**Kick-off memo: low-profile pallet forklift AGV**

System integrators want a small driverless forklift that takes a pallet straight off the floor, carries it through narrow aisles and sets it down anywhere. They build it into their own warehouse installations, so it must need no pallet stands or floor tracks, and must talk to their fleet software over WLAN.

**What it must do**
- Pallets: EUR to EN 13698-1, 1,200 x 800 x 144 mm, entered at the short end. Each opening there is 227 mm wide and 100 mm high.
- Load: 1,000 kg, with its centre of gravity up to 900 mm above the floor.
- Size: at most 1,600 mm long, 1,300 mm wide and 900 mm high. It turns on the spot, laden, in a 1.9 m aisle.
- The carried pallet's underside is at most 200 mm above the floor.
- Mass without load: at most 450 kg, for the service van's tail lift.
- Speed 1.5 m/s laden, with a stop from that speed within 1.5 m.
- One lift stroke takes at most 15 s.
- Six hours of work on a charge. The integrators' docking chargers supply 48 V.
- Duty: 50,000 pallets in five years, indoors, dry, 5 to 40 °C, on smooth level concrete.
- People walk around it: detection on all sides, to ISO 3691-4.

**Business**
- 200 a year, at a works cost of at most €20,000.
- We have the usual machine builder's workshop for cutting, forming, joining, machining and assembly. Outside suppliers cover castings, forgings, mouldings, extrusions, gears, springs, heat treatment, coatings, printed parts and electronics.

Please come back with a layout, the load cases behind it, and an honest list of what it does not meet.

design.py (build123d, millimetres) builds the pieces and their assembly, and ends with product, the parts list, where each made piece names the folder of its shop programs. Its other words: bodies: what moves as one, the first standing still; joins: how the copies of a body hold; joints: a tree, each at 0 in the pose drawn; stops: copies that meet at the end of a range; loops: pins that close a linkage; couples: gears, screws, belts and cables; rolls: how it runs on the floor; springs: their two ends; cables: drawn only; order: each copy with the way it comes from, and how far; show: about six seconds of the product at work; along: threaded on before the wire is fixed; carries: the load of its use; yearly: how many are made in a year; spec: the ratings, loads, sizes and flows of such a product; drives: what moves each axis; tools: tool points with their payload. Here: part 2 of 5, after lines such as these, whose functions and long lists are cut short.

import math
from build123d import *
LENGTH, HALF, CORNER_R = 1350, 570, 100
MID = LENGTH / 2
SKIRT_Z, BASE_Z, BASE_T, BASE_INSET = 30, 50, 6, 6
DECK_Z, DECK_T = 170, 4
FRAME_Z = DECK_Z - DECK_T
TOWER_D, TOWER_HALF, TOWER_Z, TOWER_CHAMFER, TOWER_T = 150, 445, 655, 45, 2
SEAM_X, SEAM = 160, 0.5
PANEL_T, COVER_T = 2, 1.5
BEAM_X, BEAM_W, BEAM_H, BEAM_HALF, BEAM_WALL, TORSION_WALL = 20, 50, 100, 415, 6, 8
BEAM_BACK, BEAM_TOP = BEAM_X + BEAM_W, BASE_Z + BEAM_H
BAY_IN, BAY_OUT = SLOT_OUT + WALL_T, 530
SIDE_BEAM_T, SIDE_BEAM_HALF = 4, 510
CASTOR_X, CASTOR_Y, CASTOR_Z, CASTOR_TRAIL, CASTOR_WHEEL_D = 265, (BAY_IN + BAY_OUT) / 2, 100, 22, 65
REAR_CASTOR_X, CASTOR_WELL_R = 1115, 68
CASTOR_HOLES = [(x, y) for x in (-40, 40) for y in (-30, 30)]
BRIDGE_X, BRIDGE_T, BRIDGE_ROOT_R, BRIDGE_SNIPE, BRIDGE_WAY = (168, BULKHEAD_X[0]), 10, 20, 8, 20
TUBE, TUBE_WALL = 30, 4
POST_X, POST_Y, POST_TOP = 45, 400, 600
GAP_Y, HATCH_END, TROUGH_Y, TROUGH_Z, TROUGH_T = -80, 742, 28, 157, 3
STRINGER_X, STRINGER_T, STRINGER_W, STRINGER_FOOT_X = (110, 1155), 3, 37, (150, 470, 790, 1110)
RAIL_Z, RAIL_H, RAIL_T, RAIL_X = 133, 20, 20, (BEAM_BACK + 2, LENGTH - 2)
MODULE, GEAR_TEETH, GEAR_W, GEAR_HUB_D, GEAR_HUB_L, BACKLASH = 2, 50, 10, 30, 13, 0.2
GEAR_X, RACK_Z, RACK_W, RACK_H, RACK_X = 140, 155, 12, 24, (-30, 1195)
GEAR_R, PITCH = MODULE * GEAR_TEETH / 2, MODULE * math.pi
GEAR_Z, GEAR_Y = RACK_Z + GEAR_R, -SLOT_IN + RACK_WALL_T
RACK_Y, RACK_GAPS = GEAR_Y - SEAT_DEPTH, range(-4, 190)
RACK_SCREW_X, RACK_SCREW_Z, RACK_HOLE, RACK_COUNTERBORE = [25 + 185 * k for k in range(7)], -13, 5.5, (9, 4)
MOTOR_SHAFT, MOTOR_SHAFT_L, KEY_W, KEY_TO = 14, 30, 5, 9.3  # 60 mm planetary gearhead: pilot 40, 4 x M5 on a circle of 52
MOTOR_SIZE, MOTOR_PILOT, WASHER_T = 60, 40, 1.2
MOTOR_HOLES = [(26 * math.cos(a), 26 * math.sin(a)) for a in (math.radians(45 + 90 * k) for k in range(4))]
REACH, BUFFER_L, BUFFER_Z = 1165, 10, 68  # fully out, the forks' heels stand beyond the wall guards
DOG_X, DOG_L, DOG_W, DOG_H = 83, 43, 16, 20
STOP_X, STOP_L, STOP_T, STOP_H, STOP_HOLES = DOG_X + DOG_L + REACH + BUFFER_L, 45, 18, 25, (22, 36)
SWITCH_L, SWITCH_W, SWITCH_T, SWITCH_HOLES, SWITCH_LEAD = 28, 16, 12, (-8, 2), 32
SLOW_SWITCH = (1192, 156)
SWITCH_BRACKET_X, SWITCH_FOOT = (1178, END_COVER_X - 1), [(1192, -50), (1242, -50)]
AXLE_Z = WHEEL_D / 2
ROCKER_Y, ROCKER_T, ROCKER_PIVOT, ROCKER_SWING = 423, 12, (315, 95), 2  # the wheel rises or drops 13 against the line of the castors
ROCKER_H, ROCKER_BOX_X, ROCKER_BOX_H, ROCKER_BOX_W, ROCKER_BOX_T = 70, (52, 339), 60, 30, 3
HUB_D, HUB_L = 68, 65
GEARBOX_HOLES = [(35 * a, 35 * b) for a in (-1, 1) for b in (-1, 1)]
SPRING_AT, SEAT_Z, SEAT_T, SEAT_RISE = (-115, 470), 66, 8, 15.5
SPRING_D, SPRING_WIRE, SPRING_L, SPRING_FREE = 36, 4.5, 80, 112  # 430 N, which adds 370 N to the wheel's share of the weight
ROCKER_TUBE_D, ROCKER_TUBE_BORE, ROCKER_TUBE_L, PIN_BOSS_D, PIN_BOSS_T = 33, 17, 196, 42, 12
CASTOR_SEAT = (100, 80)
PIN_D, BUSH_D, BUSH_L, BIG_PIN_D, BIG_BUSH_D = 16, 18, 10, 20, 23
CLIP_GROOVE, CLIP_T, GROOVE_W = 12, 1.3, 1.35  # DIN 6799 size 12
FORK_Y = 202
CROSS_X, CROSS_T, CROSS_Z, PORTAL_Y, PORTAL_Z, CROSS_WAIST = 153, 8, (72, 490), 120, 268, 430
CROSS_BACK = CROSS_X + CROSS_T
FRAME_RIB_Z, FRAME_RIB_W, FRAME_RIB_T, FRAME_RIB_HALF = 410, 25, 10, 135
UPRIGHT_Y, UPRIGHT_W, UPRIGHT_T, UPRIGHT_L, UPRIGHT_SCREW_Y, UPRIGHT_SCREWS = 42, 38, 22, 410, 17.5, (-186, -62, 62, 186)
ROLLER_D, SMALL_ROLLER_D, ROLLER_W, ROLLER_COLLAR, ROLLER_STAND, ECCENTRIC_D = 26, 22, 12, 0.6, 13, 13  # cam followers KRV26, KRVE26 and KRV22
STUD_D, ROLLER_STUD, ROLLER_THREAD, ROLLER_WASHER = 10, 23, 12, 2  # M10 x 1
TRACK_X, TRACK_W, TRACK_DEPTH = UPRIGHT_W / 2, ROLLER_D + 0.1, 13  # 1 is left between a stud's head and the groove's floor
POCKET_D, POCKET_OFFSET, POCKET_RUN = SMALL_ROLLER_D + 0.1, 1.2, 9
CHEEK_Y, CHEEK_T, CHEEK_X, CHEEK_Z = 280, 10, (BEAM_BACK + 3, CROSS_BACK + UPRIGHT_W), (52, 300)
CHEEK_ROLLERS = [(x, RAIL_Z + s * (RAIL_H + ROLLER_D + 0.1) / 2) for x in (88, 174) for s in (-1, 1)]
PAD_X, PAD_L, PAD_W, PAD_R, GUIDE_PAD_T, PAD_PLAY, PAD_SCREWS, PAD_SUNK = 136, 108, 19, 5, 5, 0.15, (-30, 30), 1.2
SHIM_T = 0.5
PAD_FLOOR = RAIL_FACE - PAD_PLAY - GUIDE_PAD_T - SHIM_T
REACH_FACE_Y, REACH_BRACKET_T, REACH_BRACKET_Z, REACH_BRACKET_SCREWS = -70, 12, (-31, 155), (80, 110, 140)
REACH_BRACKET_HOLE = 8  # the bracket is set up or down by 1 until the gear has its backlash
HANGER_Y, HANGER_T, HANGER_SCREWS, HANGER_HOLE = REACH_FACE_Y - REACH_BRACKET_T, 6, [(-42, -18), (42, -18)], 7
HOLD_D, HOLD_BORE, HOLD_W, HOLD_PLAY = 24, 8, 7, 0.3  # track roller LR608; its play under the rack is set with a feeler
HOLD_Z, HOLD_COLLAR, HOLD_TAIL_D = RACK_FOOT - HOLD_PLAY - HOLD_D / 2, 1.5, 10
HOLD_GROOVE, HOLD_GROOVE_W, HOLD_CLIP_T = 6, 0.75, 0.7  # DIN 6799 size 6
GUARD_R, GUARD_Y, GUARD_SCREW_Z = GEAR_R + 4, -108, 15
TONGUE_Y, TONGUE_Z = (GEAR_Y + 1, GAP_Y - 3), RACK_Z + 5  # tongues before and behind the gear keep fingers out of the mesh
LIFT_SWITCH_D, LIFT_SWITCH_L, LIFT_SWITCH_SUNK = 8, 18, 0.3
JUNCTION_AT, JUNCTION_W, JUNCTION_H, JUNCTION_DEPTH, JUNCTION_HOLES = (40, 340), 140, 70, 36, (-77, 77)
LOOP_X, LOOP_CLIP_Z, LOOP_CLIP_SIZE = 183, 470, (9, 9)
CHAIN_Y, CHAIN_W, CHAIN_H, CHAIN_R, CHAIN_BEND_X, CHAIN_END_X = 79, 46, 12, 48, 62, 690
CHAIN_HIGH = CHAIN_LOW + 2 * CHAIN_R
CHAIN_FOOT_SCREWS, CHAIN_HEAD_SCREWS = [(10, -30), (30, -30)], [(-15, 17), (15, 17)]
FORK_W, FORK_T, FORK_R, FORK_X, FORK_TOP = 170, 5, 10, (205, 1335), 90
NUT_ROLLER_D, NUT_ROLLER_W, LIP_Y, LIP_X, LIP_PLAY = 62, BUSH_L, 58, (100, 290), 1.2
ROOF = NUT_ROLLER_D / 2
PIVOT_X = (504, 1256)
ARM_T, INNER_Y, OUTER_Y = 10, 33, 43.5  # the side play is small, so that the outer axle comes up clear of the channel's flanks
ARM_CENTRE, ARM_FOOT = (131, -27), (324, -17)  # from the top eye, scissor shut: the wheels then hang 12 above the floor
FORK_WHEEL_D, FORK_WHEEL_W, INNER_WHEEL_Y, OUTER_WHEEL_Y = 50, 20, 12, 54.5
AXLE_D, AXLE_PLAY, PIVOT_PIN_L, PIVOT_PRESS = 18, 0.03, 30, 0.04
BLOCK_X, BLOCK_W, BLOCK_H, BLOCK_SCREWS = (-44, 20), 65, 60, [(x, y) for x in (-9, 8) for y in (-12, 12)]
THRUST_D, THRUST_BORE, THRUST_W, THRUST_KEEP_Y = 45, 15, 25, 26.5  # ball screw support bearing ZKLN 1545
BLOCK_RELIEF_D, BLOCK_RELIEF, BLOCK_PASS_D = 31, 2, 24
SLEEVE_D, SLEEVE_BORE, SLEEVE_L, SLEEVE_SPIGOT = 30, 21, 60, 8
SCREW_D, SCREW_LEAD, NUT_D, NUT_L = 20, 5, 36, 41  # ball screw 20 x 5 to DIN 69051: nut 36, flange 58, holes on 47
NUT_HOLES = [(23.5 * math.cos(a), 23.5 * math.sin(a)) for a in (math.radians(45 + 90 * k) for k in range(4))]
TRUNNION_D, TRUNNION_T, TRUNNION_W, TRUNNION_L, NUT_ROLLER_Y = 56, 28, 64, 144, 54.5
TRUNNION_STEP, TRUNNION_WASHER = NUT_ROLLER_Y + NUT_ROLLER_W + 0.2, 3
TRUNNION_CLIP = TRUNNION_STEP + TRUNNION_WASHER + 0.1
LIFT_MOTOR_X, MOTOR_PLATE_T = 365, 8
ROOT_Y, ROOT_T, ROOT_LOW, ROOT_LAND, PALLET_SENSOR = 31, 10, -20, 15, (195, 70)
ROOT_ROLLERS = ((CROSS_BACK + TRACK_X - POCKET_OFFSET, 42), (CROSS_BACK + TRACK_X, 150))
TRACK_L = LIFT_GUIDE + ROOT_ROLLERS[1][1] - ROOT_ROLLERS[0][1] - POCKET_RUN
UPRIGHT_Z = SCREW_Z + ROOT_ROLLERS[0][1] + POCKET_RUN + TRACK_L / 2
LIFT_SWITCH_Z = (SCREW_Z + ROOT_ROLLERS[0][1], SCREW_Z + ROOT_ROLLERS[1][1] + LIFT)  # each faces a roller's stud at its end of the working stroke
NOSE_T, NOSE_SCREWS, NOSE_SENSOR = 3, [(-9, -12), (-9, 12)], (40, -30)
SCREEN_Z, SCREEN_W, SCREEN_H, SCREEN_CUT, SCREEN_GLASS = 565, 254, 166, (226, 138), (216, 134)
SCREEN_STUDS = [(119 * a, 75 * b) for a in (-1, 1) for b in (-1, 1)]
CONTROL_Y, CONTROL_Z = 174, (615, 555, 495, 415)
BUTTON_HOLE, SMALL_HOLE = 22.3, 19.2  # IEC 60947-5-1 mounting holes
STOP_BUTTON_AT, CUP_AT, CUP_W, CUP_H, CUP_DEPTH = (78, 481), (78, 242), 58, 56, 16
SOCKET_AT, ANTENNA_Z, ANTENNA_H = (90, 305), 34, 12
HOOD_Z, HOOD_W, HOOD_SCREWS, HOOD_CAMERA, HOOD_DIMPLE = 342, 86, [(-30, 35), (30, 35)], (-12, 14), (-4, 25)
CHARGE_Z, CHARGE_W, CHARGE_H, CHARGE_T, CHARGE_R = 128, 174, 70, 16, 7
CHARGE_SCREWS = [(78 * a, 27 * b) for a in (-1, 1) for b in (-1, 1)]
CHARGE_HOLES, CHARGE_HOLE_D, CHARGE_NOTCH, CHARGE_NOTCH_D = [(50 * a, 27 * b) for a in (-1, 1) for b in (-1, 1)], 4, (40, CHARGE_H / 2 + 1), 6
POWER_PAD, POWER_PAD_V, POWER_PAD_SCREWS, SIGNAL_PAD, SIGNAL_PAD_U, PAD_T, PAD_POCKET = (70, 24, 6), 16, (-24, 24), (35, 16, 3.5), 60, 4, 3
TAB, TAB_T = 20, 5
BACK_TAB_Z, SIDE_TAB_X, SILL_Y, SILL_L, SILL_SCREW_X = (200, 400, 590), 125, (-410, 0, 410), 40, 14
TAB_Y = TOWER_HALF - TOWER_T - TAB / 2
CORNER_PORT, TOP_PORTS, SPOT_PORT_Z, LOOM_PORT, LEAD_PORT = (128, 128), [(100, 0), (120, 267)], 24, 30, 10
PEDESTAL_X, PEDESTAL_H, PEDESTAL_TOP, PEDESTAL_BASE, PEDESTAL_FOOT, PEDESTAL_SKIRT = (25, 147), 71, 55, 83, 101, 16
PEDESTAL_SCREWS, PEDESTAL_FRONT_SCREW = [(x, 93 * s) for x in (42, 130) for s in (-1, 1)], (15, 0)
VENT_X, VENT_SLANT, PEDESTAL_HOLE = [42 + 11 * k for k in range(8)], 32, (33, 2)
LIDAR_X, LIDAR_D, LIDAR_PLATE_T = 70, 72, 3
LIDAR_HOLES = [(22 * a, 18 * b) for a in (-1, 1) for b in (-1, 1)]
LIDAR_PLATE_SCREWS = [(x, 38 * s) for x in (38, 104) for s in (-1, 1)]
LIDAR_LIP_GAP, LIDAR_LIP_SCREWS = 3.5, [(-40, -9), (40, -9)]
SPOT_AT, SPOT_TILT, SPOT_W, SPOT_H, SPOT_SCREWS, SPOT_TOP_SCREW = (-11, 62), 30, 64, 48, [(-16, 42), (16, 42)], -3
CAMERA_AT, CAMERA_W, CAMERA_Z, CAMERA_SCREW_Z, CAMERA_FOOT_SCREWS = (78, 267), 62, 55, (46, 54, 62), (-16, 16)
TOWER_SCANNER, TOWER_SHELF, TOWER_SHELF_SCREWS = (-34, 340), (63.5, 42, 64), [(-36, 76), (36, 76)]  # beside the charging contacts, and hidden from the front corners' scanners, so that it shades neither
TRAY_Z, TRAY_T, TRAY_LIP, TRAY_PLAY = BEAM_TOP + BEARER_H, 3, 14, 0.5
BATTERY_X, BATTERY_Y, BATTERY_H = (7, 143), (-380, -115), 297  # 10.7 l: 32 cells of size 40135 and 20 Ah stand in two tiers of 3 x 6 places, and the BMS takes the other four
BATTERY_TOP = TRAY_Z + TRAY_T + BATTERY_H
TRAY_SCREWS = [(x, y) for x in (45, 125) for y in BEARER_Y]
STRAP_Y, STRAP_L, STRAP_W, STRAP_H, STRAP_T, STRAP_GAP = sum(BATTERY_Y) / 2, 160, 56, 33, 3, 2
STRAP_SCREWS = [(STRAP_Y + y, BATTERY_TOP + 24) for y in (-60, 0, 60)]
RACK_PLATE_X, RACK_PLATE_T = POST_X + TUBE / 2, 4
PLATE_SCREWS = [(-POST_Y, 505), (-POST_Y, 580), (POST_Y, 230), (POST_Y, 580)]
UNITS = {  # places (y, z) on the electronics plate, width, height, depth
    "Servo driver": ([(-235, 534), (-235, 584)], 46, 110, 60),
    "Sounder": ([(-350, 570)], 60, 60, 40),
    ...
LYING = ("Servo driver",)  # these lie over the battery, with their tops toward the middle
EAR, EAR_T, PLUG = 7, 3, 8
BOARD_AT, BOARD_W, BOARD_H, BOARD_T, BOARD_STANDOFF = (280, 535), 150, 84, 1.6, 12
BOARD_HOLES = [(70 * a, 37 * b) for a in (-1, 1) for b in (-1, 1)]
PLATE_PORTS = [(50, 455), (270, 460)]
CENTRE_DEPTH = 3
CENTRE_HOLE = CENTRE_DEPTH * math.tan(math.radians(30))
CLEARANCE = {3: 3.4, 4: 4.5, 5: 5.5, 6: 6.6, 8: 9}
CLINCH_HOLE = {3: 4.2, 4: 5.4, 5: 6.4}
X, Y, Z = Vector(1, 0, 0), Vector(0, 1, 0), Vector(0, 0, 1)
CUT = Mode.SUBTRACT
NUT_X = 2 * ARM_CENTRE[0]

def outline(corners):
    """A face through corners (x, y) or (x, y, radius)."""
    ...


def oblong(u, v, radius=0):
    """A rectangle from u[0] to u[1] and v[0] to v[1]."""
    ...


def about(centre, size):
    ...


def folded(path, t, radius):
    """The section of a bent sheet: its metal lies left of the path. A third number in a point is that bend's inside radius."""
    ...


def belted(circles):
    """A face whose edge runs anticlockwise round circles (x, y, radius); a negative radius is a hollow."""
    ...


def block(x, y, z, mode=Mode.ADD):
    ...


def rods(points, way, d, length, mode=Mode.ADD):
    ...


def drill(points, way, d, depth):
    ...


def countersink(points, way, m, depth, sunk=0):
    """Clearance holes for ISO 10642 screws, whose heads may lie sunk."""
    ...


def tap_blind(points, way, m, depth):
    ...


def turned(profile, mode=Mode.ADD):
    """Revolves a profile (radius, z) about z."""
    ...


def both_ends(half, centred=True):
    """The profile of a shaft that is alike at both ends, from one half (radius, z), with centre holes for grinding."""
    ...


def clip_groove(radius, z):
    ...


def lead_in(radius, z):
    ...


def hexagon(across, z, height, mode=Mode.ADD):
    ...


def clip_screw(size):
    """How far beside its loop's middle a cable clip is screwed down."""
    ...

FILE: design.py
def make_rack():
    """z = 0 is the pitch line, and y = 0 lies in its seat. The hold-down roller runs along its underside."""
    slope = math.tan(math.radians(20))
    half = lambda z: PITCH / 4 + BACKLASH / 2 + z * slope
    top, root = MODULE, -1.25 * MODULE
    teeth = [point for k in reversed(RACK_GAPS) for point in ((k * PITCH + half(top), top), (k * PITCH + half(root), root), (k * PITCH - half(root), root), (k * PITCH - half(top), top))]
    with BuildPart() as rack:
        with BuildSketch(Plane.XZ):
            add(outline([(RACK_X[0], top - RACK_H), (RACK_X[1], top - RACK_H), (RACK_X[1], top), *teeth, (RACK_X[0], top)]))
        extrude(amount=-RACK_W)
        for d, depth in ((RACK_HOLE, RACK_W), RACK_COUNTERBORE):
            drill([(x, RACK_W, RACK_SCREW_Z) for x in RACK_SCREW_X], -Y, d, depth)
    return rack.part


def make_stop_block():
    """Carries the buffer that ends the forks' way out."""
    with BuildPart() as stop:
        block((0, STOP_L), about(0, STOP_T), about(0, STOP_H))
        drill([(x, -STOP_T / 2, 0) for x in STOP_HOLES], Y, 6, STOP_T)
        tap_blind([(0, 0, 0)], X, 5, 10)
    return stop.part


def make_switch_bracket():
    """Holds the switch that slows the carriage 150 before its outer end. The roller hanger passes 2 before that switch, and the rack stands 10 off."""
    web = GAP_Y + SWITCH_T
    with BuildPart() as bracket:
        with BuildSketch(Plane.YZ.offset(SWITCH_BRACKET_X[0])):
            add(folded([(web, FRAME_Z - 1), (web, BASE_Z), (web + 32, BASE_Z)], STRINGER_T, STRINGER_T))
        extrude(amount=SWITCH_BRACKET_X[1] - SWITCH_BRACKET_X[0])
        drill([(SLOW_SWITCH[0] + x, web, SLOW_SWITCH[1]) for x in SWITCH_HOLES], Y, 3, STRINGER_T)
        drill([(SLOW_SWITCH[0] + SWITCH_LEAD, web, SLOW_SWITCH[1] - SWITCH_LEAD)], Y, LEAD_PORT, STRINGER_T)  # cable way
        drill([(x, y, BASE_Z) for x, y in SWITCH_FOOT], Z, CLINCH_HOLE[5], STRINGER_T)
    return bracket.part


# ================================================================ Wheel suspension
def make_rocker():
    """A bogie: the drive wheel before its pivot and the rear castor behind it share the load, 28 to 72. The pivot lies 185 behind the pallet's middle. The wheel's axis is the origin."""
    pivot, nose, low = (ROCKER_PIVOT[0], ROCKER_PIVOT[1] - AXLE_Z), SPRING_AT[0] - 25, SEAT_Z - AXLE_Z
    castor, seat, (bottom, top) = REAR_CASTOR_X - MID, CASTOR_Z + BRIDGE_T - AXLE_Z, about(pivot[1], ROCKER_H)
    notch = castor - CASTOR_SEAT[0] / 2
    with BuildPart() as rocker:
        with BuildSketch(Plane.XZ):
            add(outline([(nose, low), (-62, low, 10), (-48, -47, 8), (48, -47, 8), (80, bottom, 30), (pivot[0] + 26, bottom, 12), (pivot[0] + 50, seat - 8, 20), (notch, seat - 8), (notch, seat), (castor + 45, seat),
                         (castor + 45, seat + 18, 8), (notch - 10, seat + 48, 60), (pivot[0] - 30, top, 60), (-48, top, 8), (nose, 18, 6)]))
            Circle(HUB_D / 2 + 1.15, mode=CUT)
            with Locations(pivot):
                Circle(ROCKER_TUBE_D / 2 + 0.15, mode=CUT)
            with Locations(*GEARBOX_HOLES):
                Circle(CLEARANCE[8] / 2, mode=CUT)
        extrude(amount=ROCKER_T / 2, both=True)
    return rocker.part


def make_rocker_channel():
    """Welded along the rocker's inner face, it closes the arm to a box against the wheel's side force; its end flange leads the torsion in. y = 0 lies on the rocker, and z = 0 is the pivot's height."""
    (start, end), half, bend = ROCKER_BOX_X, ROCKER_BOX_H / 2, 2 * ROCKER_BOX_T
    with BuildPart() as channel:
        with BuildSketch(Plane.YZ.offset(start + bend)):
            add(folded([(0, half), (-ROCKER_BOX_W, half), (-ROCKER_BOX_W, -half), (0, -half)], ROCKER_BOX_T, ROCKER_BOX_T))
        extrude(amount=end - start - bend)
        with BuildSketch():
            add(folded([(start, 0), (start, -ROCKER_BOX_W), (end, -ROCKER_BOX_W)], ROCKER_BOX_T, ROCKER_BOX_T))
        extrude(amount=half - bend, both=True)
        drill([(ROCKER_PIVOT[0], -ROCKER_BOX_W, 0)], Y, ROCKER_TUBE_D + 0.3, ROCKER_BOX_T)
    return channel.part


def make_castor_seat():
    """Welded under the rocker's tail."""
    with BuildPart() as seat:
        with BuildSketch():
            RectangleRounded(*CASTOR_SEAT, 8)
        extrude(amount=BRIDGE_T)
        drill([(x, y, 0) for x, y in CASTOR_HOLES], Z, CLEARANCE[8], BRIDGE_T)
    return seat.part


def make_spring_seat():
    with BuildPart() as seat:
        with BuildSketch():
            add(outline([(-25, ROCKER_Y + ROCKER_T - SPRING_AT[1]), (25, ROCKER_Y + ROCKER_T - SPRING_AT[1]), (25, 25, 8), (-25, 25, 8)]))
            Circle(9, mode=CUT)
        extrude(amount=SEAT_T)
    return seat.part


def make_rocker_tube():
    end = ROCKER_TUBE_L / 2
    with BuildPart() as tube:
        Cylinder(ROCKER_TUBE_D / 2, ROCKER_TUBE_L)
        Hole(ROCKER_TUBE_BORE / 2)
        for s in (-1, 1):
            turned([(0, s * (end - BUSH_L)), (BUSH_D / 2, s * (end - BUSH_L)), (BUSH_D / 2, s * (end - 0.5)), (BUSH_D / 2 + 0.5, s * end), (0, s * end)], CUT)
    return tube.part


def rocker_pin_profile():
    """z = 0 is the side beam's inner face; a clip lies on each side of the beam."""
    r, inner = PIN_D / 2, BAY_IN + 1 - BAY_OUT
    return [(0, inner), *reversed([(radius, -z) for radius, z in lead_in(r, -inner)]), *clip_groove(r, -GROOVE_W - 0.1), *clip_groove(r, SIDE_BEAM_T + 0.1), *lead_in(r, 10), (0, 10)]


def make_rocker_pin():
    with BuildPart() as pin:
        turned(rocker_pin_profile())
    return pin.part


def spring_post_profile():
    """z = 0 stands on the base plate. The shoulder stops the rocker, and the head takes the spring."""
    seat = SEAT_Z + SEAT_T - BASE_Z
    shoulder, head = seat + SEAT_RISE, seat + SPRING_L
    return [(0, 0), (6.5, 0), (7, 0.5), (7, shoulder), (11.5, shoulder), (12, shoulder + 0.5), (12, head), (20, head), *lead_in(20, head + 6), (0, head + 6)]


def make_spring_post():
    with BuildPart() as post:
        turned(spring_post_profile())
        tap_blind([(0, 0, 0)], Z, 8, 16)
    return post.part


def make_wheel_spring():
    with BuildPart() as spring:
        Cylinder(SPRING_D / 2, SPRING_L, align=(Align.CENTER, Align.CENTER, Align.MIN))
        Hole(SPRING_D / 2 - SPRING_WIRE)
    return spring.part


# ================================================================ Carriage
def upright_screws():
    return [(s * FORK_Y + t * (UPRIGHT_Y + UPRIGHT_SCREW_Y), UPRIGHT_Z + z) for s in (-1, 1) for t in (-1, 1) for z in UPRIGHT_SCREWS]


def reach_bracket_screws():
    return [(REACH_FACE_Y - REACH_BRACKET_T / 2, GEAR_Z + z) for z in REACH_BRACKET_SCREWS]


def make_cross_frame():
    """A portal over the reach drive that ties the two moving frames together, with a leg in each slot; x = 0 is its front."""
    bottom, top = CROSS_Z
    right = [(PORTAL_Y, PORTAL_Z, 10), (PORTAL_Y, bottom, 6), (CHEEK_Y, bottom, 6), (CHEEK_Y, top, 10), (PORTAL_Y + 10, top, 10), (PORTAL_Y + 10, CROSS_WAIST, 20)]
    with BuildPart() as frame:
        with BuildSketch(Plane.YZ):
            add(outline(right + [(-y, z, r) for y, z, r in reversed(right)]))
            for s in (-1, 1):
                add(oblong(about(s * FORK_Y, 64), (CHEEK_Z[1], top - 45), 20), mode=CUT)
        extrude(amount=CROSS_T)
        countersink([(0, y, z) for y, z in upright_screws()], X, 5, CROSS_T)
        drill([(0, y, z) for y, z in reach_bracket_screws()], X, REACH_BRACKET_HOLE, CROSS_T)
        drill([(0, JUNCTION_AT[0] + y, JUNCTION_AT[1]) for y in JUNCTION_HOLES] + [(0, s * FORK_Y + clip_screw(LOOP_CLIP_SIZE), LOOP_CLIP_Z) for s in (-1, 1)], X, 4, CROSS_T)
        drill([(0, CHAIN_Y + y, CHAIN_HIGH + z) for y, z in CHAIN_HEAD_SCREWS], X, CLEARANCE[3], CROSS_T)
    return frame.part


def make_frame_rib():
    """Keeps the cross frame from bowing under the reach drive's push, which would splay the forks."""
    with BuildPart() as rib:
        block((0, FRAME_RIB_W), about(0, 2 * FRAME_RIB_HALF), about(0, FRAME_RIB_T))
    return rib.part


def track_circles():
    """The circles (x, z, radius) that an upright's groove runs round, anticlockwise."""
    low, high = [[(TRACK_X - POCKET_OFFSET, s * (TRACK_L / 2 + POCKET_RUN), POCKET_D / 2), (TRACK_X, s * TRACK_L / 2, TRACK_W / 2)] for s in (-1, 1)]
    return [*low, high[1], *high, low[1]]


def make_upright():
    """The upper root roller fits the groove. The smaller, lower one has 4 of play in it, so a fork that stands on its wheels pitches with the floor;
    at the bottom it sinks into a pocket, which holds the hanging fork level. It has the lift switches' threads for either way up. y = 0 is the grooved face."""
    with BuildPart() as upright:
        block((0, UPRIGHT_W), (0, UPRIGHT_T), about(0, UPRIGHT_L))
        with BuildSketch(Plane.XZ):
            add(belted(track_circles()))
        extrude(amount=-TRACK_DEPTH, mode=CUT)
        tap_blind([(0, UPRIGHT_SCREW_Y, z) for z in UPRIGHT_SCREWS], X, 5, 10)
        drill([(TRACK_X, UPRIGHT_T, s * (z - UPRIGHT_Z)) for z in LIFT_SWITCH_Z for s in (-1, 1)], -Y, LIFT_SWITCH_D, UPRIGHT_T - TRACK_DEPTH)
    return upright.part


def cheek(side):
    """Carries the four rollers that straddle a rail, and the guide pad. Holes and pocket are cut after welding. y = 0 is its outer face."""
    (front, back), (bottom, top), buffer, floor = CHEEK_X, CHEEK_Z, BEAM_BACK + BUFFER_L, CHEEK_Y + CHEEK_T - PAD_FLOOR
    with BuildPart() as plate:
        with BuildSketch(Plane.XZ):
            add(outline([(buffer, bottom, 3), (back, bottom, 10), (back, DECK_Z + 20, 20), (CROSS_BACK + 9, top, 5), (CROSS_X, top, 3), (CROSS_X, DECK_Z - 1, 2), (front, DECK_Z - 1, 5), (front, 97, 5), (buffer, 90, 5)]))
        extrude(amount=side * CHEEK_T)
        with BuildSketch(Plane.XZ):
            add(oblong(about(PAD_X, PAD_L), about(RAIL_Z, PAD_W), PAD_R))
        extrude(amount=side * floor, mode=CUT)
        drill([(x, 0, z) for x, z in CHEEK_ROLLERS], -side * Y, STUD_D, CHEEK_T)
        drill([(PAD_X + x, 0, RAIL_Z) for x in PAD_SCREWS], -side * Y, 3, CHEEK_T)
    return plate.part


def make_left_cheek():
    return cheek(-1)


def make_right_cheek():
    return cheek(1)


def make_guide_pad():
    """Slides on the rail's face and keeps the carriage square. It is long enough to bridge the rail's screws."""
    with BuildPart() as pad:
        with BuildSketch():
            RectangleRounded(PAD_L - 0.4, PAD_W - 0.4, PAD_R)
        extrude(amount=GUIDE_PAD_T)
        countersink([(x, 0, GUIDE_PAD_T) for x in PAD_SCREWS], -Z, 3, GUIDE_PAD_T, PAD_SUNK)
    return pad.part


def make_pad_shim():
    """Lies under a guide pad. It is cut in thicknesses from 0.1 to 1, and the one is fitted that leaves 0.15 at the rail."""
    with BuildPart() as shim:
        with BuildSketch():
            RectangleRounded(PAD_L - 1, PAD_W - 1, PAD_R)
            with Locations(*[(x, 0) for x in PAD_SCREWS]):
                Circle(CLEARANCE[4] / 2, mode=CUT)
        extrude(amount=SHIM_T)
    return shim.part


def make_stop_dog():
    with BuildPart() as dog:
        block((0, DOG_L), about(0, DOG_W), about(0, DOG_H))
    return dog.part


def make_reach_bracket():
    """Holds the reach drive in the cross frame's portal. The gear's axis is the origin, and y = 0 the gearhead's face."""
    (bottom, top), edge = REACH_BRACKET_Z, CROSS_BACK - GEAR_X
    with BuildPart() as bracket:
        with BuildSketch(Plane.XZ):
            add(outline([(-GUARD_R, bottom, 3), (GUARD_R, bottom, 3), (GUARD_R, top, 10), (edge, top), (edge, GUARD_R - 2, 2), (-GUARD_R, GUARD_R - 2, 3)]))
            Circle(MOTOR_PILOT / 2 + 0.15, mode=CUT)
        extrude(amount=REACH_BRACKET_T)
        drill([(x, 0, z) for x, z in MOTOR_HOLES], -Y, CLEARANCE[5], REACH_BRACKET_T)
        drill([(x, 0, z) for x, z in HANGER_SCREWS], -Y, HANGER_HOLE, REACH_BRACKET_T)
        tap_blind([(edge, -REACH_BRACKET_T / 2, z) for z in REACH_BRACKET_SCREWS], X, 6, 14)
        for s in (-1, 1):
            tap_blind([(s * GUARD_R, -REACH_BRACKET_T / 2, GUARD_SCREW_Z)], -s * X, 4, 8)
    return bracket.part


def make_roller_hanger():
    """Reaches down beside the rack and holds a roller under it, so that the centre deck cannot sink away from the gear. The gear's axis is the origin, and y = 0 lies on the reach bracket."""
    (ear, z), roller, land = HANGER_SCREWS[1], HOLD_Z - GEAR_Z, 9
    right = [(land + 2, roller - land - 2, 8), (ear + land, z - 2 * land, 10), (ear + land, z + land, 5), (ear - land - 3, z + land, 5), (ear - land - 3, z - land, 5)]
    with BuildPart() as hanger:
        with BuildSketch(Plane.XZ):
            add(outline(right + [(-x, y, r) for x, y, r in reversed(right)]))
        extrude(amount=HANGER_T)
        drill([(x, 0, y) for x, y in HANGER_SCREWS], -Y, 6, HANGER_T)
        drill([(0, 0, roller)], -Y, HOLD_TAIL_D, HANGER_T)
    return hanger.part


def roller_pin_profile():
    """z = 0 lies on the hanger; the tail is pressed in, H7/u6."""
    tail, r, groove, end = (HOLD_TAIL_D + PIVOT_PRESS) / 2, HOLD_BORE / 2, HOLD_COLLAR + HOLD_W, HOLD_COLLAR + HOLD_W + 2
    return [(0, -HANGER_T + 0.2), (tail - 0.5, -HANGER_T + 0.2), (tail, -HANGER_T + 0.7), (tail, 0), (6, 0), (6, HOLD_COLLAR), (r, HOLD_COLLAR), (r, groove), (HOLD_GROOVE / 2, groove),
            (HOLD_GROOVE / 2, groove + HOLD_GROOVE_W), (r, groove + HOLD_GROOVE_W), (r, end - 0.3), (r - 0.3, end), (0, end)]


def make_roller_pin():
    with BuildPart() as pin:
        turned(roller_pin_profile())
    return pin.part


def gear_teeth():
    """The involute outline of the reach gear, with a tooth on +x."""
    base, angle = GEAR_R * math.cos(math.radians(20)), math.radians(20)
    involute = lambda a: math.tan(a) - a
    half = lambda r: (PITCH / 2 - BACKLASH) / (2 * GEAR_R) + involute(angle) - involute(math.acos(base / r))
    at = lambda r, a: (r * math.cos(a), r * math.sin(a))
    root, tip, step, edges = GEAR_R - 1.25 * MODULE, GEAR_R + MODULE, 2 * math.pi / GEAR_TEETH, []
    for a in (k * step for k in range(GEAR_TEETH)):
        edges += [Edge.make_three_point_arc(*(at(r, a + s * half(r)) for r in (root, GEAR_R, tip))) for s in (-1, 1)]
        edges.append(Edge.make_three_point_arc(at(tip, a - half(tip)), at(tip, a), at(tip, a + half(tip))))
        edges.append(Edge.make_three_point_arc(at(root, a + half(root)), at(root, a + step / 2), at(root, a + step - half(root))))
    return Face(Wire(edges))


def make_reach_gear():
    """Dips through the gap beside the centre deck into the rack."""
    with BuildPart() as gear:
        extrude(gear_teeth(), GEAR_W, dir=Z)
        rods([(0, 0, GEAR_W)], Z, GEAR_HUB_D, GEAR_HUB_L)
        drill([(0, 0, 0)], Z, MOTOR_SHAFT, GEAR_W + GEAR_HUB_L)
        block((0, KEY_TO), about(0, KEY_W), (0, GEAR_W + GEAR_HUB_L), CUT)  # keyway to DIN 6885
    return gear.part


def make_gear_guard():
    """A tray over the gear, screwed to the edges of its bracket. The gear's axis is the origin."""
    out, bend, bottom = GUARD_R + COVER_T, 2 * COVER_T, REACH_BRACKET_Z[0]
    base, rim = GUARD_Y - COVER_T, REACH_FACE_Y - REACH_BRACKET_T - 1
    with BuildPart() as guard:
        with BuildSketch(Plane.XY.offset(bottom)):
            add(folded([(-out, REACH_FACE_Y), (-out, base), (out, base), (out, REACH_FACE_Y)], COVER_T, COVER_T))
        extrude(amount=out - bend - bottom)
        with BuildSketch(Plane.YZ):
            add(folded([(rim, out), (base, out), (base, 0)], COVER_T, COVER_T))
        extrude(amount=out - bend, both=True)
        for s in (-1, 1):
            block((s * GUARD_R, s * out), TONGUE_Y, (TONGUE_Z - GEAR_Z, bottom))
        drill([(-out, REACH_FACE_Y - REACH_BRACKET_T / 2, GUARD_SCREW_Z)], X, CLEARANCE[4], 2 * out)
    return guard.part


# ================================================================ Fork; z = 0 is the screw's axis
def block_screws():
    return [(pivot + way * x, y) for pivot, way in zip(PIVOT_X, (1, -1)) for x, y in BLOCK_SCREWS]


def lip_starts():
    return PIVOT_X[0] + LIP_X[0], PIVOT_X[1] - LIP_X[1]

def make_fork_channel():
    """The fork's top. Its lips, under the nut rollers, carry the scissors when their wheels are off the floor."""
    half, top, lip = FORK_W / 2, ROOF + FORK_T, -ROOF - LIP_PLAY - FORK_T
    hem = lip + FORK_T + FORK_R
    with BuildPart() as channel:
        with BuildSketch(Plane.YZ.offset(FORK_X[0])):
            add(folded([(half, hem), (half, top), (-half, top), (-half, hem)], FORK_T, FORK_R))
        extrude(amount=FORK_X[1] - FORK_X[0])
        for start in lip_starts():
            with BuildSketch(Plane.YZ.offset(start)):
                add(folded([(LIP_Y, lip), (half, lip), (half, 0)], FORK_T, FORK_R))
                add(folded([(-half, 0), (-half, lip), (-LIP_Y, lip)], FORK_T, FORK_R))
            extrude(amount=LIP_X[1] - LIP_X[0])
        countersink([(x, y, top) for x, y in block_screws()], -Z, 6, FORK_T)
        countersink([(FORK_X[1] + x, y, top) for x, y in NOSE_SCREWS], -Z, 4, FORK_T)
    return channel.part


def make_fork_nose():
    """The bright, bevelled tip, with the pallet sensor; the origin is the end of the channel's underside."""
    tip = LENGTH - FORK_X[1]
    with BuildPart() as nose:
        with BuildSketch(Plane.XZ):
            add(folded([(tip, -42), (tip, -4), (4, 0), (-17, 0)], NOSE_T, NOSE_T))
        extrude(amount=FORK_W / 2, both=True)
        for s in (-1, 1):
            block((-18, SEAM), (s * (FORK_W / 2 - FORK_T - FORK_R - 1), s * FORK_W), (-NOSE_T - 1, 1), CUT)
        drill([(x, y, 0) for x, y in NOSE_SCREWS], -Z, CLINCH_HOLE[4], NOSE_T)
        drill([(tip, *NOSE_SENSOR)], -X, 8, NOSE_T)
    return nose.part


def make_root_plate():
    """Welded under the channel, with two rollers that run in an upright; the upper one's eccentric levels the fork. Its back edge is the heel that stops a pallet."""
    (_, (track, high)), heel = ROOT_ROLLERS, FORK_X[0]
    front, top = track - ROOT_LAND, high + ROOT_LAND
    with BuildPart() as plate:
        with BuildSketch(Plane.XZ):
            add(outline([(front, ROOT_LOW + 30, 10), (front + 30, ROOT_LOW, 10), (LIFT_MOTOR_X - 60, ROOT_LOW, 30), (LIFT_MOTOR_X, ROOT_LOW + 30, 5), (LIFT_MOTOR_X, ROOF), (heel, ROOF), (heel, top, 8), (front, top, 8)]))
        extrude(amount=ROOT_T / 2, both=True)
        for (x, z), d in zip(ROOT_ROLLERS, (STUD_D, ECCENTRIC_D)):
            drill([(x, -ROOT_T / 2, z)], Y, d, ROOT_T)
        drill([(PALLET_SENSOR[0], -ROOT_T / 2, PALLET_SENSOR[1] - z) for z in SWITCH_HOLES], Y, 3, ROOT_T)
    return plate.part


def make_motor_plate():
    """Welded under the channel; takes the lift gearhead."""
    with BuildPart() as plate:
        with BuildSketch(Plane.YZ):
            add(outline([(-34, -30, 8), (34, -30, 8), (34, ROOF), (-34, ROOF)]))
            Circle(MOTOR_PILOT / 2 + 0.15, mode=CUT)
        extrude(amount=MOTOR_PLATE_T)
        drill([(0, y, z) for y, z in MOTOR_HOLES], X, CLEARANCE[5], MOTOR_PLATE_T)
    return plate.part


def make_pivot_block():
    """Holds a scissor's fixed pins and its screw's thrust bearing, so that the thrust stays out of the channel."""
    mouth = (BLOCK_X[0], 0, 0)
    with BuildPart() as body:
        block(BLOCK_X, about(0, BLOCK_W), (ROOF - BLOCK_H, ROOF))
        drill([mouth], X, THRUST_D, THRUST_W)
        drill([mouth], X, BLOCK_RELIEF_D, THRUST_W + BLOCK_RELIEF)
        drill([mouth], X, BLOCK_PASS_D, BLOCK_X[1] - BLOCK_X[0])
        add(Solid.make_cone(THRUST_D / 2 + 0.5, THRUST_D / 2, 0.5, Plane(mouth, z_dir=X)), mode=CUT)
        drill([(0, -BLOCK_W / 2, 0)], Y, BIG_PIN_D, BLOCK_W)
        tap_blind([(x, y, ROOF) for x, y in BLOCK_SCREWS], -Z, 6, 13)
        tap_blind([(BLOCK_X[0], s * THRUST_KEEP_Y, 0) for s in (-1, 1)], X, 5, 10)
    return body.part


def stop_sleeve_profile():
    """z = 0 lies on the pivot block."""
    bore, spigot, r = SLEEVE_BORE / 2, BLOCK_PASS_D / 2 - 0.03, SLEEVE_D / 2
    return [(bore, -SLEEVE_SPIGOT), (spigot - 0.5, -SLEEVE_SPIGOT), (spigot, 0.5 - SLEEVE_SPIGOT), (spigot, 0), (r, 0), *lead_in(r, SLEEVE_L), (bore, SLEEVE_L)]


def make_stop_sleeve():
    """Stops the ball nut just past the working stroke, so that an overrun loads neither the scissor nor the fork's guide."""
    with BuildPart() as tube:
        turned(stop_sleeve_profile())
    return tube.part


def pivot_pin_profile():
    """z = 0 is the end that is pressed in, H7/s6."""
    r, tight, seat = BIG_PIN_D / 2, (BIG_PIN_D + PIVOT_PRESS) / 2, PIVOT_PIN_L + BLOCK_W / 2 - INNER_Y - ARM_T
    return [(0, CENTRE_DEPTH), (CENTRE_HOLE, 0), (r - 0.5, 0), (tight, 0.5), (tight, seat), (r, seat), *lead_in(r, PIVOT_PIN_L), (CENTRE_HOLE, PIVOT_PIN_L), (0, PIVOT_PIN_L - CENTRE_DEPTH)]


def make_pivot_pin():
    """An inner arm turns on it."""
    with BuildPart() as pin:
        turned(pivot_pin_profile())
    return pin.part


def nut_roller_profile():
    r = NUT_ROLLER_D / 2
    return [(0, 0), (r - 0.5, 0), (r, 0.5), *lead_in(r, NUT_ROLLER_W), (0, NUT_ROLLER_W)]


def make_nut_roller():
    """Turns on a bush, between the channel's top and its lip."""
    with BuildPart() as roller:
        turned(nut_roller_profile())
        drill([(0, 0, 0)], Z, BIG_BUSH_D, NUT_ROLLER_W)
    return roller.part


def trunnion_profile():
    r, end = BIG_PIN_D / 2, PIN_D / 2
    return both_ends([*lead_in(TRUNNION_D / 2, TRUNNION_W / 2), (r, TRUNNION_W / 2), *lead_in(r, TRUNNION_STEP), (end, TRUNNION_STEP), *clip_groove(end, TRUNNION_CLIP), *lead_in(end, TRUNNION_L / 2)])


def make_trunnion():
    """Carries a ball nut; its journals, along z, take the outer arms and the nut rollers."""
    with BuildPart() as trunnion:
        turned(trunnion_profile())
        for s in (-1, 1):
            block((s * TRUNNION_T / 2, s * TRUNNION_D), about(0, TRUNNION_D), about(0, TRUNNION_W), CUT)
        drill([(-TRUNNION_T / 2, 0, 0)], X, NUT_D + 0.1, TRUNNION_T)
        tap_blind([(TRUNNION_T / 2, y, z) for y, z in NUT_HOLES], -X, 6, 13)
    return trunnion.part


def make_scissor_arm():
    """The top eye is the origin. The middle eye lies low, which eases the screw's thrust when the scissor is shut.
    An inner arm's hollow then stops against the trunnion."""
    (cx, cz), (fx, fz) = ARM_CENTRE, ARM_FOOT
    with BuildPart() as arm:
        with BuildSketch(Plane.XZ):
            add(belted([(0, 0, 18), (cx, cz, 14), (fx, fz, 14), (NUT_X, 60 - BIG_PIN_D / 2 - 0.4, -60), (cx - 20, -24, 40)]))
        extrude(amount=ARM_T / 2, both=True)
        for (x, z), d in (((0, 0), BIG_BUSH_D), (ARM_CENTRE, BUSH_D), (ARM_FOOT, PIN_D)):
            drill([(x, -ARM_T / 2, z)], Y, d, ARM_T)
    return arm.part


def centre_pin_profile():
    r, shoulder = PIN_D / 2, INNER_Y - 0.2
    return both_ends([*lead_in(11, shoulder), (r, shoulder), *lead_in(r, OUTER_Y + ARM_T + 0.5)])


def make_centre_pin():
    """Its shoulders lie between the inner arms."""
    with BuildPart() as pin:
        turned(centre_pin_profile())
    return pin.part


def inner_axle_profile():
    r, shoulder = (PIN_D - AXLE_PLAY) / 2, INNER_WHEEL_Y - 0.3
    return both_ends([(AXLE_D / 2, shoulder), (r, shoulder), *lead_in(r, INNER_Y + ARM_T + 0.5)])


def make_inner_axle():
    """Set in both inner arms with medium retaining compound, with the wheels between them."""
    with BuildPart() as axle:
        turned(inner_axle_profile())
    return axle.part


def outer_axle_profile():
    r, clip = (PIN_D - AXLE_PLAY) / 2, OUTER_WHEEL_Y + FORK_WHEEL_W + 0.1
    return both_ends([(AXLE_D / 2, OUTER_Y), (r, OUTER_Y), *clip_groove(r, clip), *lead_in(r, clip + 3)])


def make_outer_axle():
    """Set in both outer arms with medium retaining compound, with the wheels outside them."""
    with BuildPart() as axle:
        turned(outer_axle_profile())
    return axle.part


# ================================================================ Tower
def tower_shape(bottom, radius=0):
    shoulder, top = TOWER_Z - TOWER_CHAMFER, TOWER_HALF - TOWER_CHAMFER
    return [(TOWER_HALF, bottom, 0), (TOWER_HALF, shoulder, radius), (top, TOWER_Z, radius), (-top, TOWER_Z, radius), (-TOWER_HALF, shoulder, radius), (-TOWER_HALF, bottom, 0)]


def controls():
    """The seven controls beside the screen: kind, y, z."""
    left = zip(("selector", "power button", "button", "reset button"), CONTROL_Z)
    right = zip(("button", "button", "selector"), CONTROL_Z)
    return [(kind, CONTROL_Y, z) for kind, z in left] + [(kind, -CONTROL_Y, z) for kind, z in right]


def make_tower_front():
    with BuildPart() as front:
        with BuildSketch(Plane.YZ):
            add(outline(tower_shape(BASE_Z, 2 * TOWER_T)))
            add(oblong(about(0, SCREEN_CUT[0] + 1), about(SCREEN_Z, SCREEN_CUT[1] + 1), 1), mode=CUT)
            add(oblong(about(0, 138), about(CHARGE_Z, 52), 5), mode=CUT)  # behind the charging block
            add(oblong(about(0, 24), about(HOOD_Z + HOOD_CAMERA[1], 14), 5), mode=CUT)  # behind the hood
        extrude(amount=TOWER_T)
        for kind, y, z in controls():
            drill([(0, y, z)], X, BUTTON_HOLE if kind in ("selector", "button") else SMALL_HOLE, TOWER_T)
        drill([(0, y, SCREEN_Z + z) for y, z in SCREEN_STUDS], X, CLEARANCE[4], TOWER_T)
        drill([(0, y, HOOD_Z + z) for y, z in HOOD_SCREWS], X, CLEARANCE[3], TOWER_T)
        drill([(0, y, CHARGE_Z + z) for y, z in CHARGE_SCREWS], X, CLINCH_HOLE[4], TOWER_T)
        drill([(0, TOWER_SCANNER[1] + y, z) for y, z in TOWER_SHELF_SCREWS], X, CLINCH_HOLE[4], TOWER_T)
        drill([(0, TOWER_SCANNER[1], CORNER_PORT[1])], X, LOOM_PORT, TOWER_T)  # the fifth scanner's plug
    return front.part


def top_screws():
    return PEDESTAL_SCREWS + [PEDESTAL_FRONT_SCREW] + [(CAMERA_AT[0], CAMERA_AT[1] + y) for y in CAMERA_FOOT_SCREWS]


def make_tower_hood():
    """Sides, chamfers and top in one folded strip."""
    with BuildPart() as hood:
        with BuildSketch(Plane.YZ.offset(TOWER_T)):
            add(folded([point[:2] for point in tower_shape(BASE_Z)], TOWER_T, TOWER_T))
        extrude(amount=TOWER_D - 2 * TOWER_T)
        with BuildSketch(Plane.XZ.offset(TOWER_HALF)):
            add(oblong(about(CUP_AT[0], CUP_W), about(CUP_AT[1], CUP_H), 1))
        extrude(amount=-TOWER_T, mode=CUT)
        for s in (-1, 1):
            drill([(STOP_BUTTON_AT[0], s * TOWER_HALF, STOP_BUTTON_AT[1])], -s * Y, BUTTON_HOLE, TOWER_T)
            drill([(CORNER_PORT[0], s * TOWER_HALF, CORNER_PORT[1])], -s * Y, LOOM_PORT, TOWER_T)
        drill([(SOCKET_AT[0], TOWER_HALF, SOCKET_AT[1])], -Y, BUTTON_HOLE, TOWER_T)  # the charging socket
        for (x, y), d in zip(TOP_PORTS, (LOOM_PORT, LEAD_PORT)):
            drill([(x, y, TOWER_Z)], -Z, d, TOWER_T)
        drill([(x, y, TOWER_Z) for x, y in top_screws()], -Z, CLINCH_HOLE[4], TOWER_T)
    return hood.part


def make_tower_back():
    """The service cover, with vents, a notch for the reach drive and the drag chain, and a slot for the reach bracket's screws."""
    bottom, half, top, (screw_y, screw_z) = DECK_Z + 1, PORTAL_Y - 5, PORTAL_Z + 18, reach_bracket_screws()[-1]
    with BuildPart() as back:
        with BuildSketch(Plane.YZ):
            add(outline(tower_shape(bottom, 2 * TOWER_T) + [(-half, bottom), (-half, top, 5), (half, top, 5), (half, bottom)]))
            with Locations((-230, 560), (230, 560)):
                with GridLocations(0, 14, 1, 6):
                    SlotOverall(220, 5, mode=CUT)
            with Locations((350, 260)):
                with GridLocations(0, 14, 1, 6):
                    SlotOverall(100, 5, mode=CUT)
            add(oblong(about(screw_y, 18), (top - 10, screw_z + 10), 5), mode=CUT)
        extrude(amount=TOWER_T)
        drill([(0, s * TAB_Y, z) for s in (-1, 1) for z in BACK_TAB_Z], X, CLEARANCE[5], TOWER_T)
    return back.part


def make_tower_sill():
    """Welded inside the front's lower edge, where it passes the beam; takes a screw from under the base plate."""
    with BuildPart() as sill:
        block((TOWER_T, BEAM_X - SEAM), about(0, SILL_L), (0, TAB_T))
        drill([(SILL_SCREW_X, 0, 0)], Z, 5, TAB_T)
    return sill.part


def make_tower_tab():
    """Welded inside the shell to take a screw."""
    with BuildPart() as tab:
        Box(TAB + 4, TAB, TAB_T, align=(Align.CENTER, Align.CENTER, Align.MIN))
        Hole(5 / 2)
    return tab.part


def make_switch_cup():
    """The recess for the main switch; z = 0 is its floor."""
    w, h, bend = CUP_W / 2 + COVER_T, CUP_H / 2 + COVER_T, 2 * COVER_T
    with BuildPart() as cup:
        for plane, across, along in ((Plane.XZ, w, h), (Plane.YZ, h, w)):
            with BuildSketch(plane):
                add(folded([(-across, CUP_DEPTH), (-across, -COVER_T), (across, -COVER_T), (across, CUP_DEPTH)], COVER_T, COVER_T))
            extrude(amount=along - bend, both=True)
        drill([(0, 0, 0)], -Z, BUTTON_HOLE, COVER_T)
    return cup.part


def make_charging_block():
    """Insulator of the charging contacts; z = 0 lies on the tower."""
    with BuildPart() as body:
        with BuildSketch():
            RectangleRounded(CHARGE_W, CHARGE_H, CHARGE_R)
        extrude(amount=CHARGE_T)
        with BuildSketch(Plane.XY.offset(CHARGE_T)):
            for (u, v), (w, h, r) in charging_pockets():
                with Locations((u, v)):
                    RectangleRounded(w, h, r)
        extrude(amount=-PAD_POCKET, mode=CUT)
        corners = [(u, v, CHARGE_T) for u, v in CHARGE_SCREWS]
        drill(corners, -Z, 8, 5)
        drill(corners + [(u, s * POWER_PAD_V, CHARGE_T) for u in POWER_PAD_SCREWS for s in (-1, 1)], -Z, CLEARANCE[4], CHARGE_T)
        drill([(s * SIGNAL_PAD_U, 0, CHARGE_T) for s in (-1, 1)], -Z, CLEARANCE[3], CHARGE_T)
        drill([(u, v, CHARGE_T) for u, v in CHARGE_HOLES], -Z, CHARGE_HOLE_D, 5)
        drill([(*CHARGE_NOTCH, CHARGE_T)], -Z, CHARGE_NOTCH_D, CHARGE_T)
    return body.part


def charging_pockets():
    roomy = lambda pad: (pad[0] + 0.5, pad[1] + 0.5, pad[2] + 0.25)
    return [((0, s * POWER_PAD_V), roomy(POWER_PAD)) for s in (-1, 1)] + [((s * SIGNAL_PAD_U, 0), roomy(SIGNAL_PAD)) for s in (-1, 1)]


def make_power_contact():
    with BuildPart() as pad:
        with BuildSketch():
            RectangleRounded(*POWER_PAD)
        extrude(amount=PAD_T)
        countersink([(u, 0, PAD_T) for u in POWER_PAD_SCREWS], -Z, 4, PAD_T)
    return pad.part


def make_signal_contact():
    with BuildPart() as pad:
        with BuildSketch():
            RectangleRounded(*SIGNAL_PAD)
        extrude(amount=PAD_T)
        Hole(3 / 2)
    return pad.part


def make_camera_hood():
    """Shades the obstacle camera, which looks down at the floor ahead; x = 0 lies on the tower."""
    with BuildPart() as hood:
        with BuildSketch(Plane.XZ):
            add(outline([(0, 0), (0, 45), (-6, 45, 3), (-29, 20, 1.5), (-13, 0, 3)]))
        extrude(amount=HOOD_W / 2, both=True)
        with BuildSketch(Plane.XZ):
            add(outline([(1, 3), (1, 27), (-18, 27), (-30, 15), (-20, 3)]))
        extrude(amount=HOOD_W / 2 - 4, both=True, mode=CUT)
        drill([(HOOD_CAMERA[0], -HOOD_W / 2, HOOD_CAMERA[1])], Y, CLEARANCE[3], HOOD_W)
        drill([(0, y, z) for y, z in HOOD_SCREWS], -X, 2.3, 9)
        for s in (-1, 1):
            drill([(HOOD_DIMPLE[0], s * HOOD_W / 2, HOOD_DIMPLE[1])], -s * Y, 3, 1.5)
    return hood.part


def make_pedestal():
    """Folded stand of the lidar, with slanted vents; z = 0 lies on the tower."""
    right = [(PEDESTAL_FOOT, COVER_T), (PEDESTAL_BASE, COVER_T), (PEDESTAL_BASE, PEDESTAL_SKIRT), (PEDESTAL_TOP, PEDESTAL_H)]
    with BuildPart() as stand:
        with BuildSketch(Plane.YZ.offset(PEDESTAL_X[0])):
            add(folded(right + [(-y, z) for y, z in reversed(right)], COVER_T, COVER_T))
        extrude(amount=PEDESTAL_X[1] - PEDESTAL_X[0])
        for s in (-1, 1):
            slope = Plane((0, s * (PEDESTAL_BASE + PEDESTAL_TOP) / 2, (PEDESTAL_SKIRT + PEDESTAL_H) / 2), x_dir=X, z_dir=(0, s * (PEDESTAL_H - PEDESTAL_SKIRT), PEDESTAL_BASE - PEDESTAL_TOP))
            with BuildSketch(slope):
                with Locations(*[(x, 0) for x in VENT_X]):
                    SlotOverall(40, 4, rotation=-s * (90 - VENT_SLANT))
                with Locations((PEDESTAL_HOLE[0], -s * PEDESTAL_HOLE[1])):
                    Circle(CLEARANCE[3] / 2)
            extrude(amount=-COVER_T, mode=CUT)
        drill([(x, y, COVER_T) for x, y in PEDESTAL_SCREWS], -Z, CLEARANCE[4], COVER_T)
        drill([(x, y, PEDESTAL_H) for x, y in LIDAR_PLATE_SCREWS], -Z, CLINCH_HOLE[3], COVER_T)
        with BuildSketch(Plane.XY.offset(PEDESTAL_H)):  # room for the lidar's screws and cable
            add(oblong((LIDAR_X - 32, LIDAR_X + 40), about(0, 52), 5))
        extrude(amount=-COVER_T, mode=CUT)
    return stand.part


def pedestal_end(bottom):
    """What closes the pedestal's section, from that height."""
    inset = COVER_T + 0.2
    lean = math.atan2(PEDESTAL_BASE - PEDESTAL_TOP, PEDESTAL_H - PEDESTAL_SKIRT)
    right = [(PEDESTAL_BASE - inset, bottom, 0), (PEDESTAL_BASE - inset, PEDESTAL_SKIRT - inset * math.tan(lean / 2), 2), (PEDESTAL_TOP - inset * math.tan(math.pi / 4 - lean / 2), PEDESTAL_H - inset, 2)]
    return outline(right + [(-y, z, r) for y, z, r in reversed(right)])


def pedestal_front_nuts():
    return SPOT_SCREWS + [(y, PEDESTAL_H + z) for y, z in LIDAR_LIP_SCREWS]


def make_pedestal_front():
    """x = 0 is its face."""
    with BuildPart() as plate:
        extrude(Plane.YZ * pedestal_end(2 * COVER_T), COVER_T, dir=X)
        with BuildSketch(Plane.XZ):
            add(folded([(-17, 0), (COVER_T, 0), (COVER_T, 8)], COVER_T, COVER_T))
        extrude(amount=PEDESTAL_BASE - COVER_T - 0.2, both=True)
        drill([(PEDESTAL_FRONT_SCREW[0] - PEDESTAL_X[0], 0, 0)], Z, CLEARANCE[4], COVER_T)
        drill([(0, y, z) for y, z in pedestal_front_nuts()], X, CLINCH_HOLE[4], COVER_T)
        drill([(0, 0, SPOT_PORT_Z)], X, LEAD_PORT, COVER_T)  # the spotlight's cable
    return plate.part


def make_pedestal_back():
    """Set in, so that the antenna on it stays clear of the tower's back cover."""
    with BuildPart() as plate:
        extrude(Plane.YZ * pedestal_end(0), COVER_T, dir=X)
        drill([(0, 0, ANTENNA_Z)], X, SMALL_HOLE, COVER_T)
    return plate.part


def make_lidar_plate():
    """Bright aluminium seat that also cools the lidar; z = 0 lies on the pedestal."""
    lip = PEDESTAL_X[0] - LIDAR_LIP_GAP - LIDAR_PLATE_T
    with BuildPart() as plate:
        with BuildSketch(Plane.XZ):
            add(folded([(LIDAR_X + 46, LIDAR_PLATE_T), (lip, LIDAR_PLATE_T), (lip, -16)], LIDAR_PLATE_T, LIDAR_PLATE_T))
        extrude(amount=46, both=True)
        drill([(lip, y, z) for y, z in LIDAR_LIP_SCREWS], X, CLEARANCE[4], LIDAR_PLATE_T)
        drill([(x, y, 0) for x, y in LIDAR_PLATE_SCREWS] + [(LIDAR_X + x, y, 0) for x, y in LIDAR_HOLES], Z, CLEARANCE[3], LIDAR_PLATE_T)
        drill([(LIDAR_X, 0, 0)], Z, 18, LIDAR_PLATE_T)  # the lidar's plug
    return plate.part


def make_spot_bracket():
    """x = 0 lies on the pedestal."""
    half, pivot, z = SPOT_W / 2 + TOWER_T, SPOT_AT[0] - PEDESTAL_X[0], SPOT_SCREWS[0][1]
    with BuildPart() as bracket:
        with BuildSketch():
            add(folded([(pivot - 9, -half), (0, -half), (0, half), (pivot - 9, half)], TOWER_T, TOWER_T))
        extrude(amount=PEDESTAL_H + 10)
        with BuildSketch(Plane.XZ):
            add(outline([(1, z - 10), (1, z + 10), (-12, z + 10), (pivot + 6, SPOT_AT[1] + 9, 6), (pivot - 8, SPOT_AT[1] + 9, 6), (pivot - 8, SPOT_AT[1] - 10, 6), (-16, z - 10)]))
        extrude(amount=half, both=True, mode=Mode.INTERSECT)
        drill([(pivot, -half, SPOT_AT[1])], Y, CLEARANCE[5], 2 * half)
        drill([(0, y, z) for y, z in SPOT_SCREWS], -X, CLEARANCE[4], TOWER_T)
    return bracket.part


def make_camera_bracket():
    half, top = CAMERA_W / 2 + TOWER_T, CAMERA_SCREW_Z[-1] + 7
    with BuildPart() as bracket:
        with BuildSketch(Plane.YZ):
            add(folded([(-half, top), (-half, 0), (half, 0), (half, top)], TOWER_T, TOWER_T))
        extrude(amount=17, both=True)
        fillet(bracket.edges().filter_by(Axis.Y).group_by(Axis.Z)[-1], 8)
        drill([(4, -half, z) for z in CAMERA_SCREW_Z], Y, CLEARANCE[3], 2 * half)
        drill([(0, y, 0) for y in CAMERA_FOOT_SCREWS], Z, CLEARANCE[4], TOWER_T)
        with BuildSketch():
            add(oblong((-14, -6), about(0, 44), 2))
        extrude(amount=TOWER_T, mode=CUT)
    return bracket.part


# ================================================================ Inside the tower
def make_battery_tray():
    """Its lips keep the battery from sliding, and are low enough to lift it over them and out through the tower's back. The origin lies under the battery's middle."""
    depth, width = ((b - a) / 2 + TRAY_PLAY + TRAY_T for a, b in (BATTERY_X, BATTERY_Y))
    with BuildPart() as tray:
        for plane, across, along in ((Plane.XZ, depth, width), (Plane.YZ, width, depth)):
            with BuildSketch(plane):
                add(folded([(-across, TRAY_LIP), (-across, 0), (across, 0), (across, TRAY_LIP)], TRAY_T, TRAY_T))
            extrude(amount=along - 2 * TRAY_T, both=True)
        countersink([(x - sum(BATTERY_X) / 2, y - STRAP_Y, TRAY_T) for x, y in TRAY_SCREWS], -Z, 4, TRAY_T)
    return tray.part


def make_battery_strap():
    """An angle on the electronics plate that holds the battery down, far from its plug; the origin is its outer corner."""
    with BuildPart() as strap:
        with BuildSketch(Plane.XZ):
            add(folded([(0, STRAP_H), (0, 0), (STRAP_W, 0)], STRAP_T, STRAP_T))
        extrude(amount=STRAP_L / 2, both=True)
        drill([(0, y - STRAP_Y, z - BATTERY_TOP - STRAP_GAP) for y, z in STRAP_SCREWS], X, CLEARANCE[4], STRAP_T)
    return strap.part


def on_plate(name, copy, across, along):
    """The place (y, z) of a point that lies so far across a unit, and so far toward its top."""
    y, z = UNITS[name][0][copy]
    return (y + along, z + across) if name in LYING else (y + across, z + along)


def unit_screws(name):
    places, _, height, _ = UNITS[name]
    return [on_plate(name, k, 0, s * (height / 2 + EAR)) for k in range(len(places)) for s in (-1, 1)]


def make_electronics_plate():
    """Spans the two posts above and beside the battery; x = 0 is its front."""
    edge, step, over = POST_Y + TUBE / 2, CHAIN_Y + CHAIN_W / 2 + 10, BATTERY_TOP + 12
    with BuildPart() as plate:
        with BuildSketch(Plane.YZ):
            add(outline([(-edge, over, 5), (-step + 20, over, 10), (-step + 20, 428, 5), (step, 428, 10), (step, 205, 5), (edge, 205, 5), (edge, 612, 5), (edge - 32, 644, 5), (32 - edge, 644, 5), (-edge, 612, 5)]))
            with Locations(*PLATE_PORTS):
                SlotOverall(70, 26, mode=CUT)
        extrude(amount=RACK_PLATE_T)
        drill([(0, y, z) for y, z in PLATE_SCREWS], X, CLEARANCE[4], RACK_PLATE_T)
        drill([(0, y, z) for name in UNITS for y, z in unit_screws(name)] + [(0, y, z) for y, z in STRAP_SCREWS], X, 4, RACK_PLATE_T)
        drill([(0, BOARD_AT[0] + y, BOARD_AT[1] + z) for y, z in BOARD_HOLES], X, 4.2, RACK_PLATE_T)
    return plate.part


def make_io_board():
    with BuildPart() as board:
        with BuildSketch():
            Rectangle(BOARD_W, BOARD_H)
            with Locations(*BOARD_HOLES):
                Circle(1.6, mode=CUT)
        extrude(amount=BOARD_T)
    return board.part


# ================================================================ Standard parts
KEY_SIZE = {3: 2.5, 4: 3, 5: 4, 6: 5, 8: 6}


def shank(m, length):
    tip = min(0.6, 0.12 * m)
    return [(0, -length), (m / 2 - tip, -length), (m / 2, tip - length)]


def cap_screw(m, length):
    r = {3: 5.5, 4: 7, 5: 8.5, 6: 10, 8: 13}[m] / 2
    with BuildPart() as screw:
        turned([*shank(m, length), (m / 2, 0), (r, 0), (r, 0.9 * m), (0.9 * r, m), (0, m)])
        hexagon(KEY_SIZE[m], 0.45 * m, m, CUT)
    return screw.part


def countersunk_screw(m, length):
    with BuildPart() as screw:
        turned([*shank(m, length), (m / 2, -0.62 * m), (1.12 * m, 0), (0, 0)])
        hexagon(0.62 * m, -0.44 * m, m, CUT)
    return screw.part


def button_screw(m, length):
    r = 0.95 * m
    with BuildPart() as screw:
        turned([*shank(m, length), (m / 2, 0), (r, 0), (r, 0.33 * m, 0.3 * m), (0.4 * m, 0.55 * m), (0, 0.55 * m)])
        hexagon(0.62 * m, 0.22 * m, m, CUT)
    return screw.part


def flanged_screw(length):
    """ISO 7380-2, M6."""
    with BuildPart() as screw:
        turned([*shank(6, length), (3, 0), (6.8, 0), (6.8, 1.2), (5, 1.2), (4.6, 2.8, 1.5), (2.4, 3.3), (0, 3.3)])
        hexagon(4, 1.1, 3, CUT)
    return screw.part


def tapping_screw(d, length):
    with BuildPart() as screw:
        turned([(0, -length), (d / 2, 2 - length), (d / 2, 0), (2.8, 0), (2.8, 2.2, 1.2), (0, 2.2)])
    return screw.part
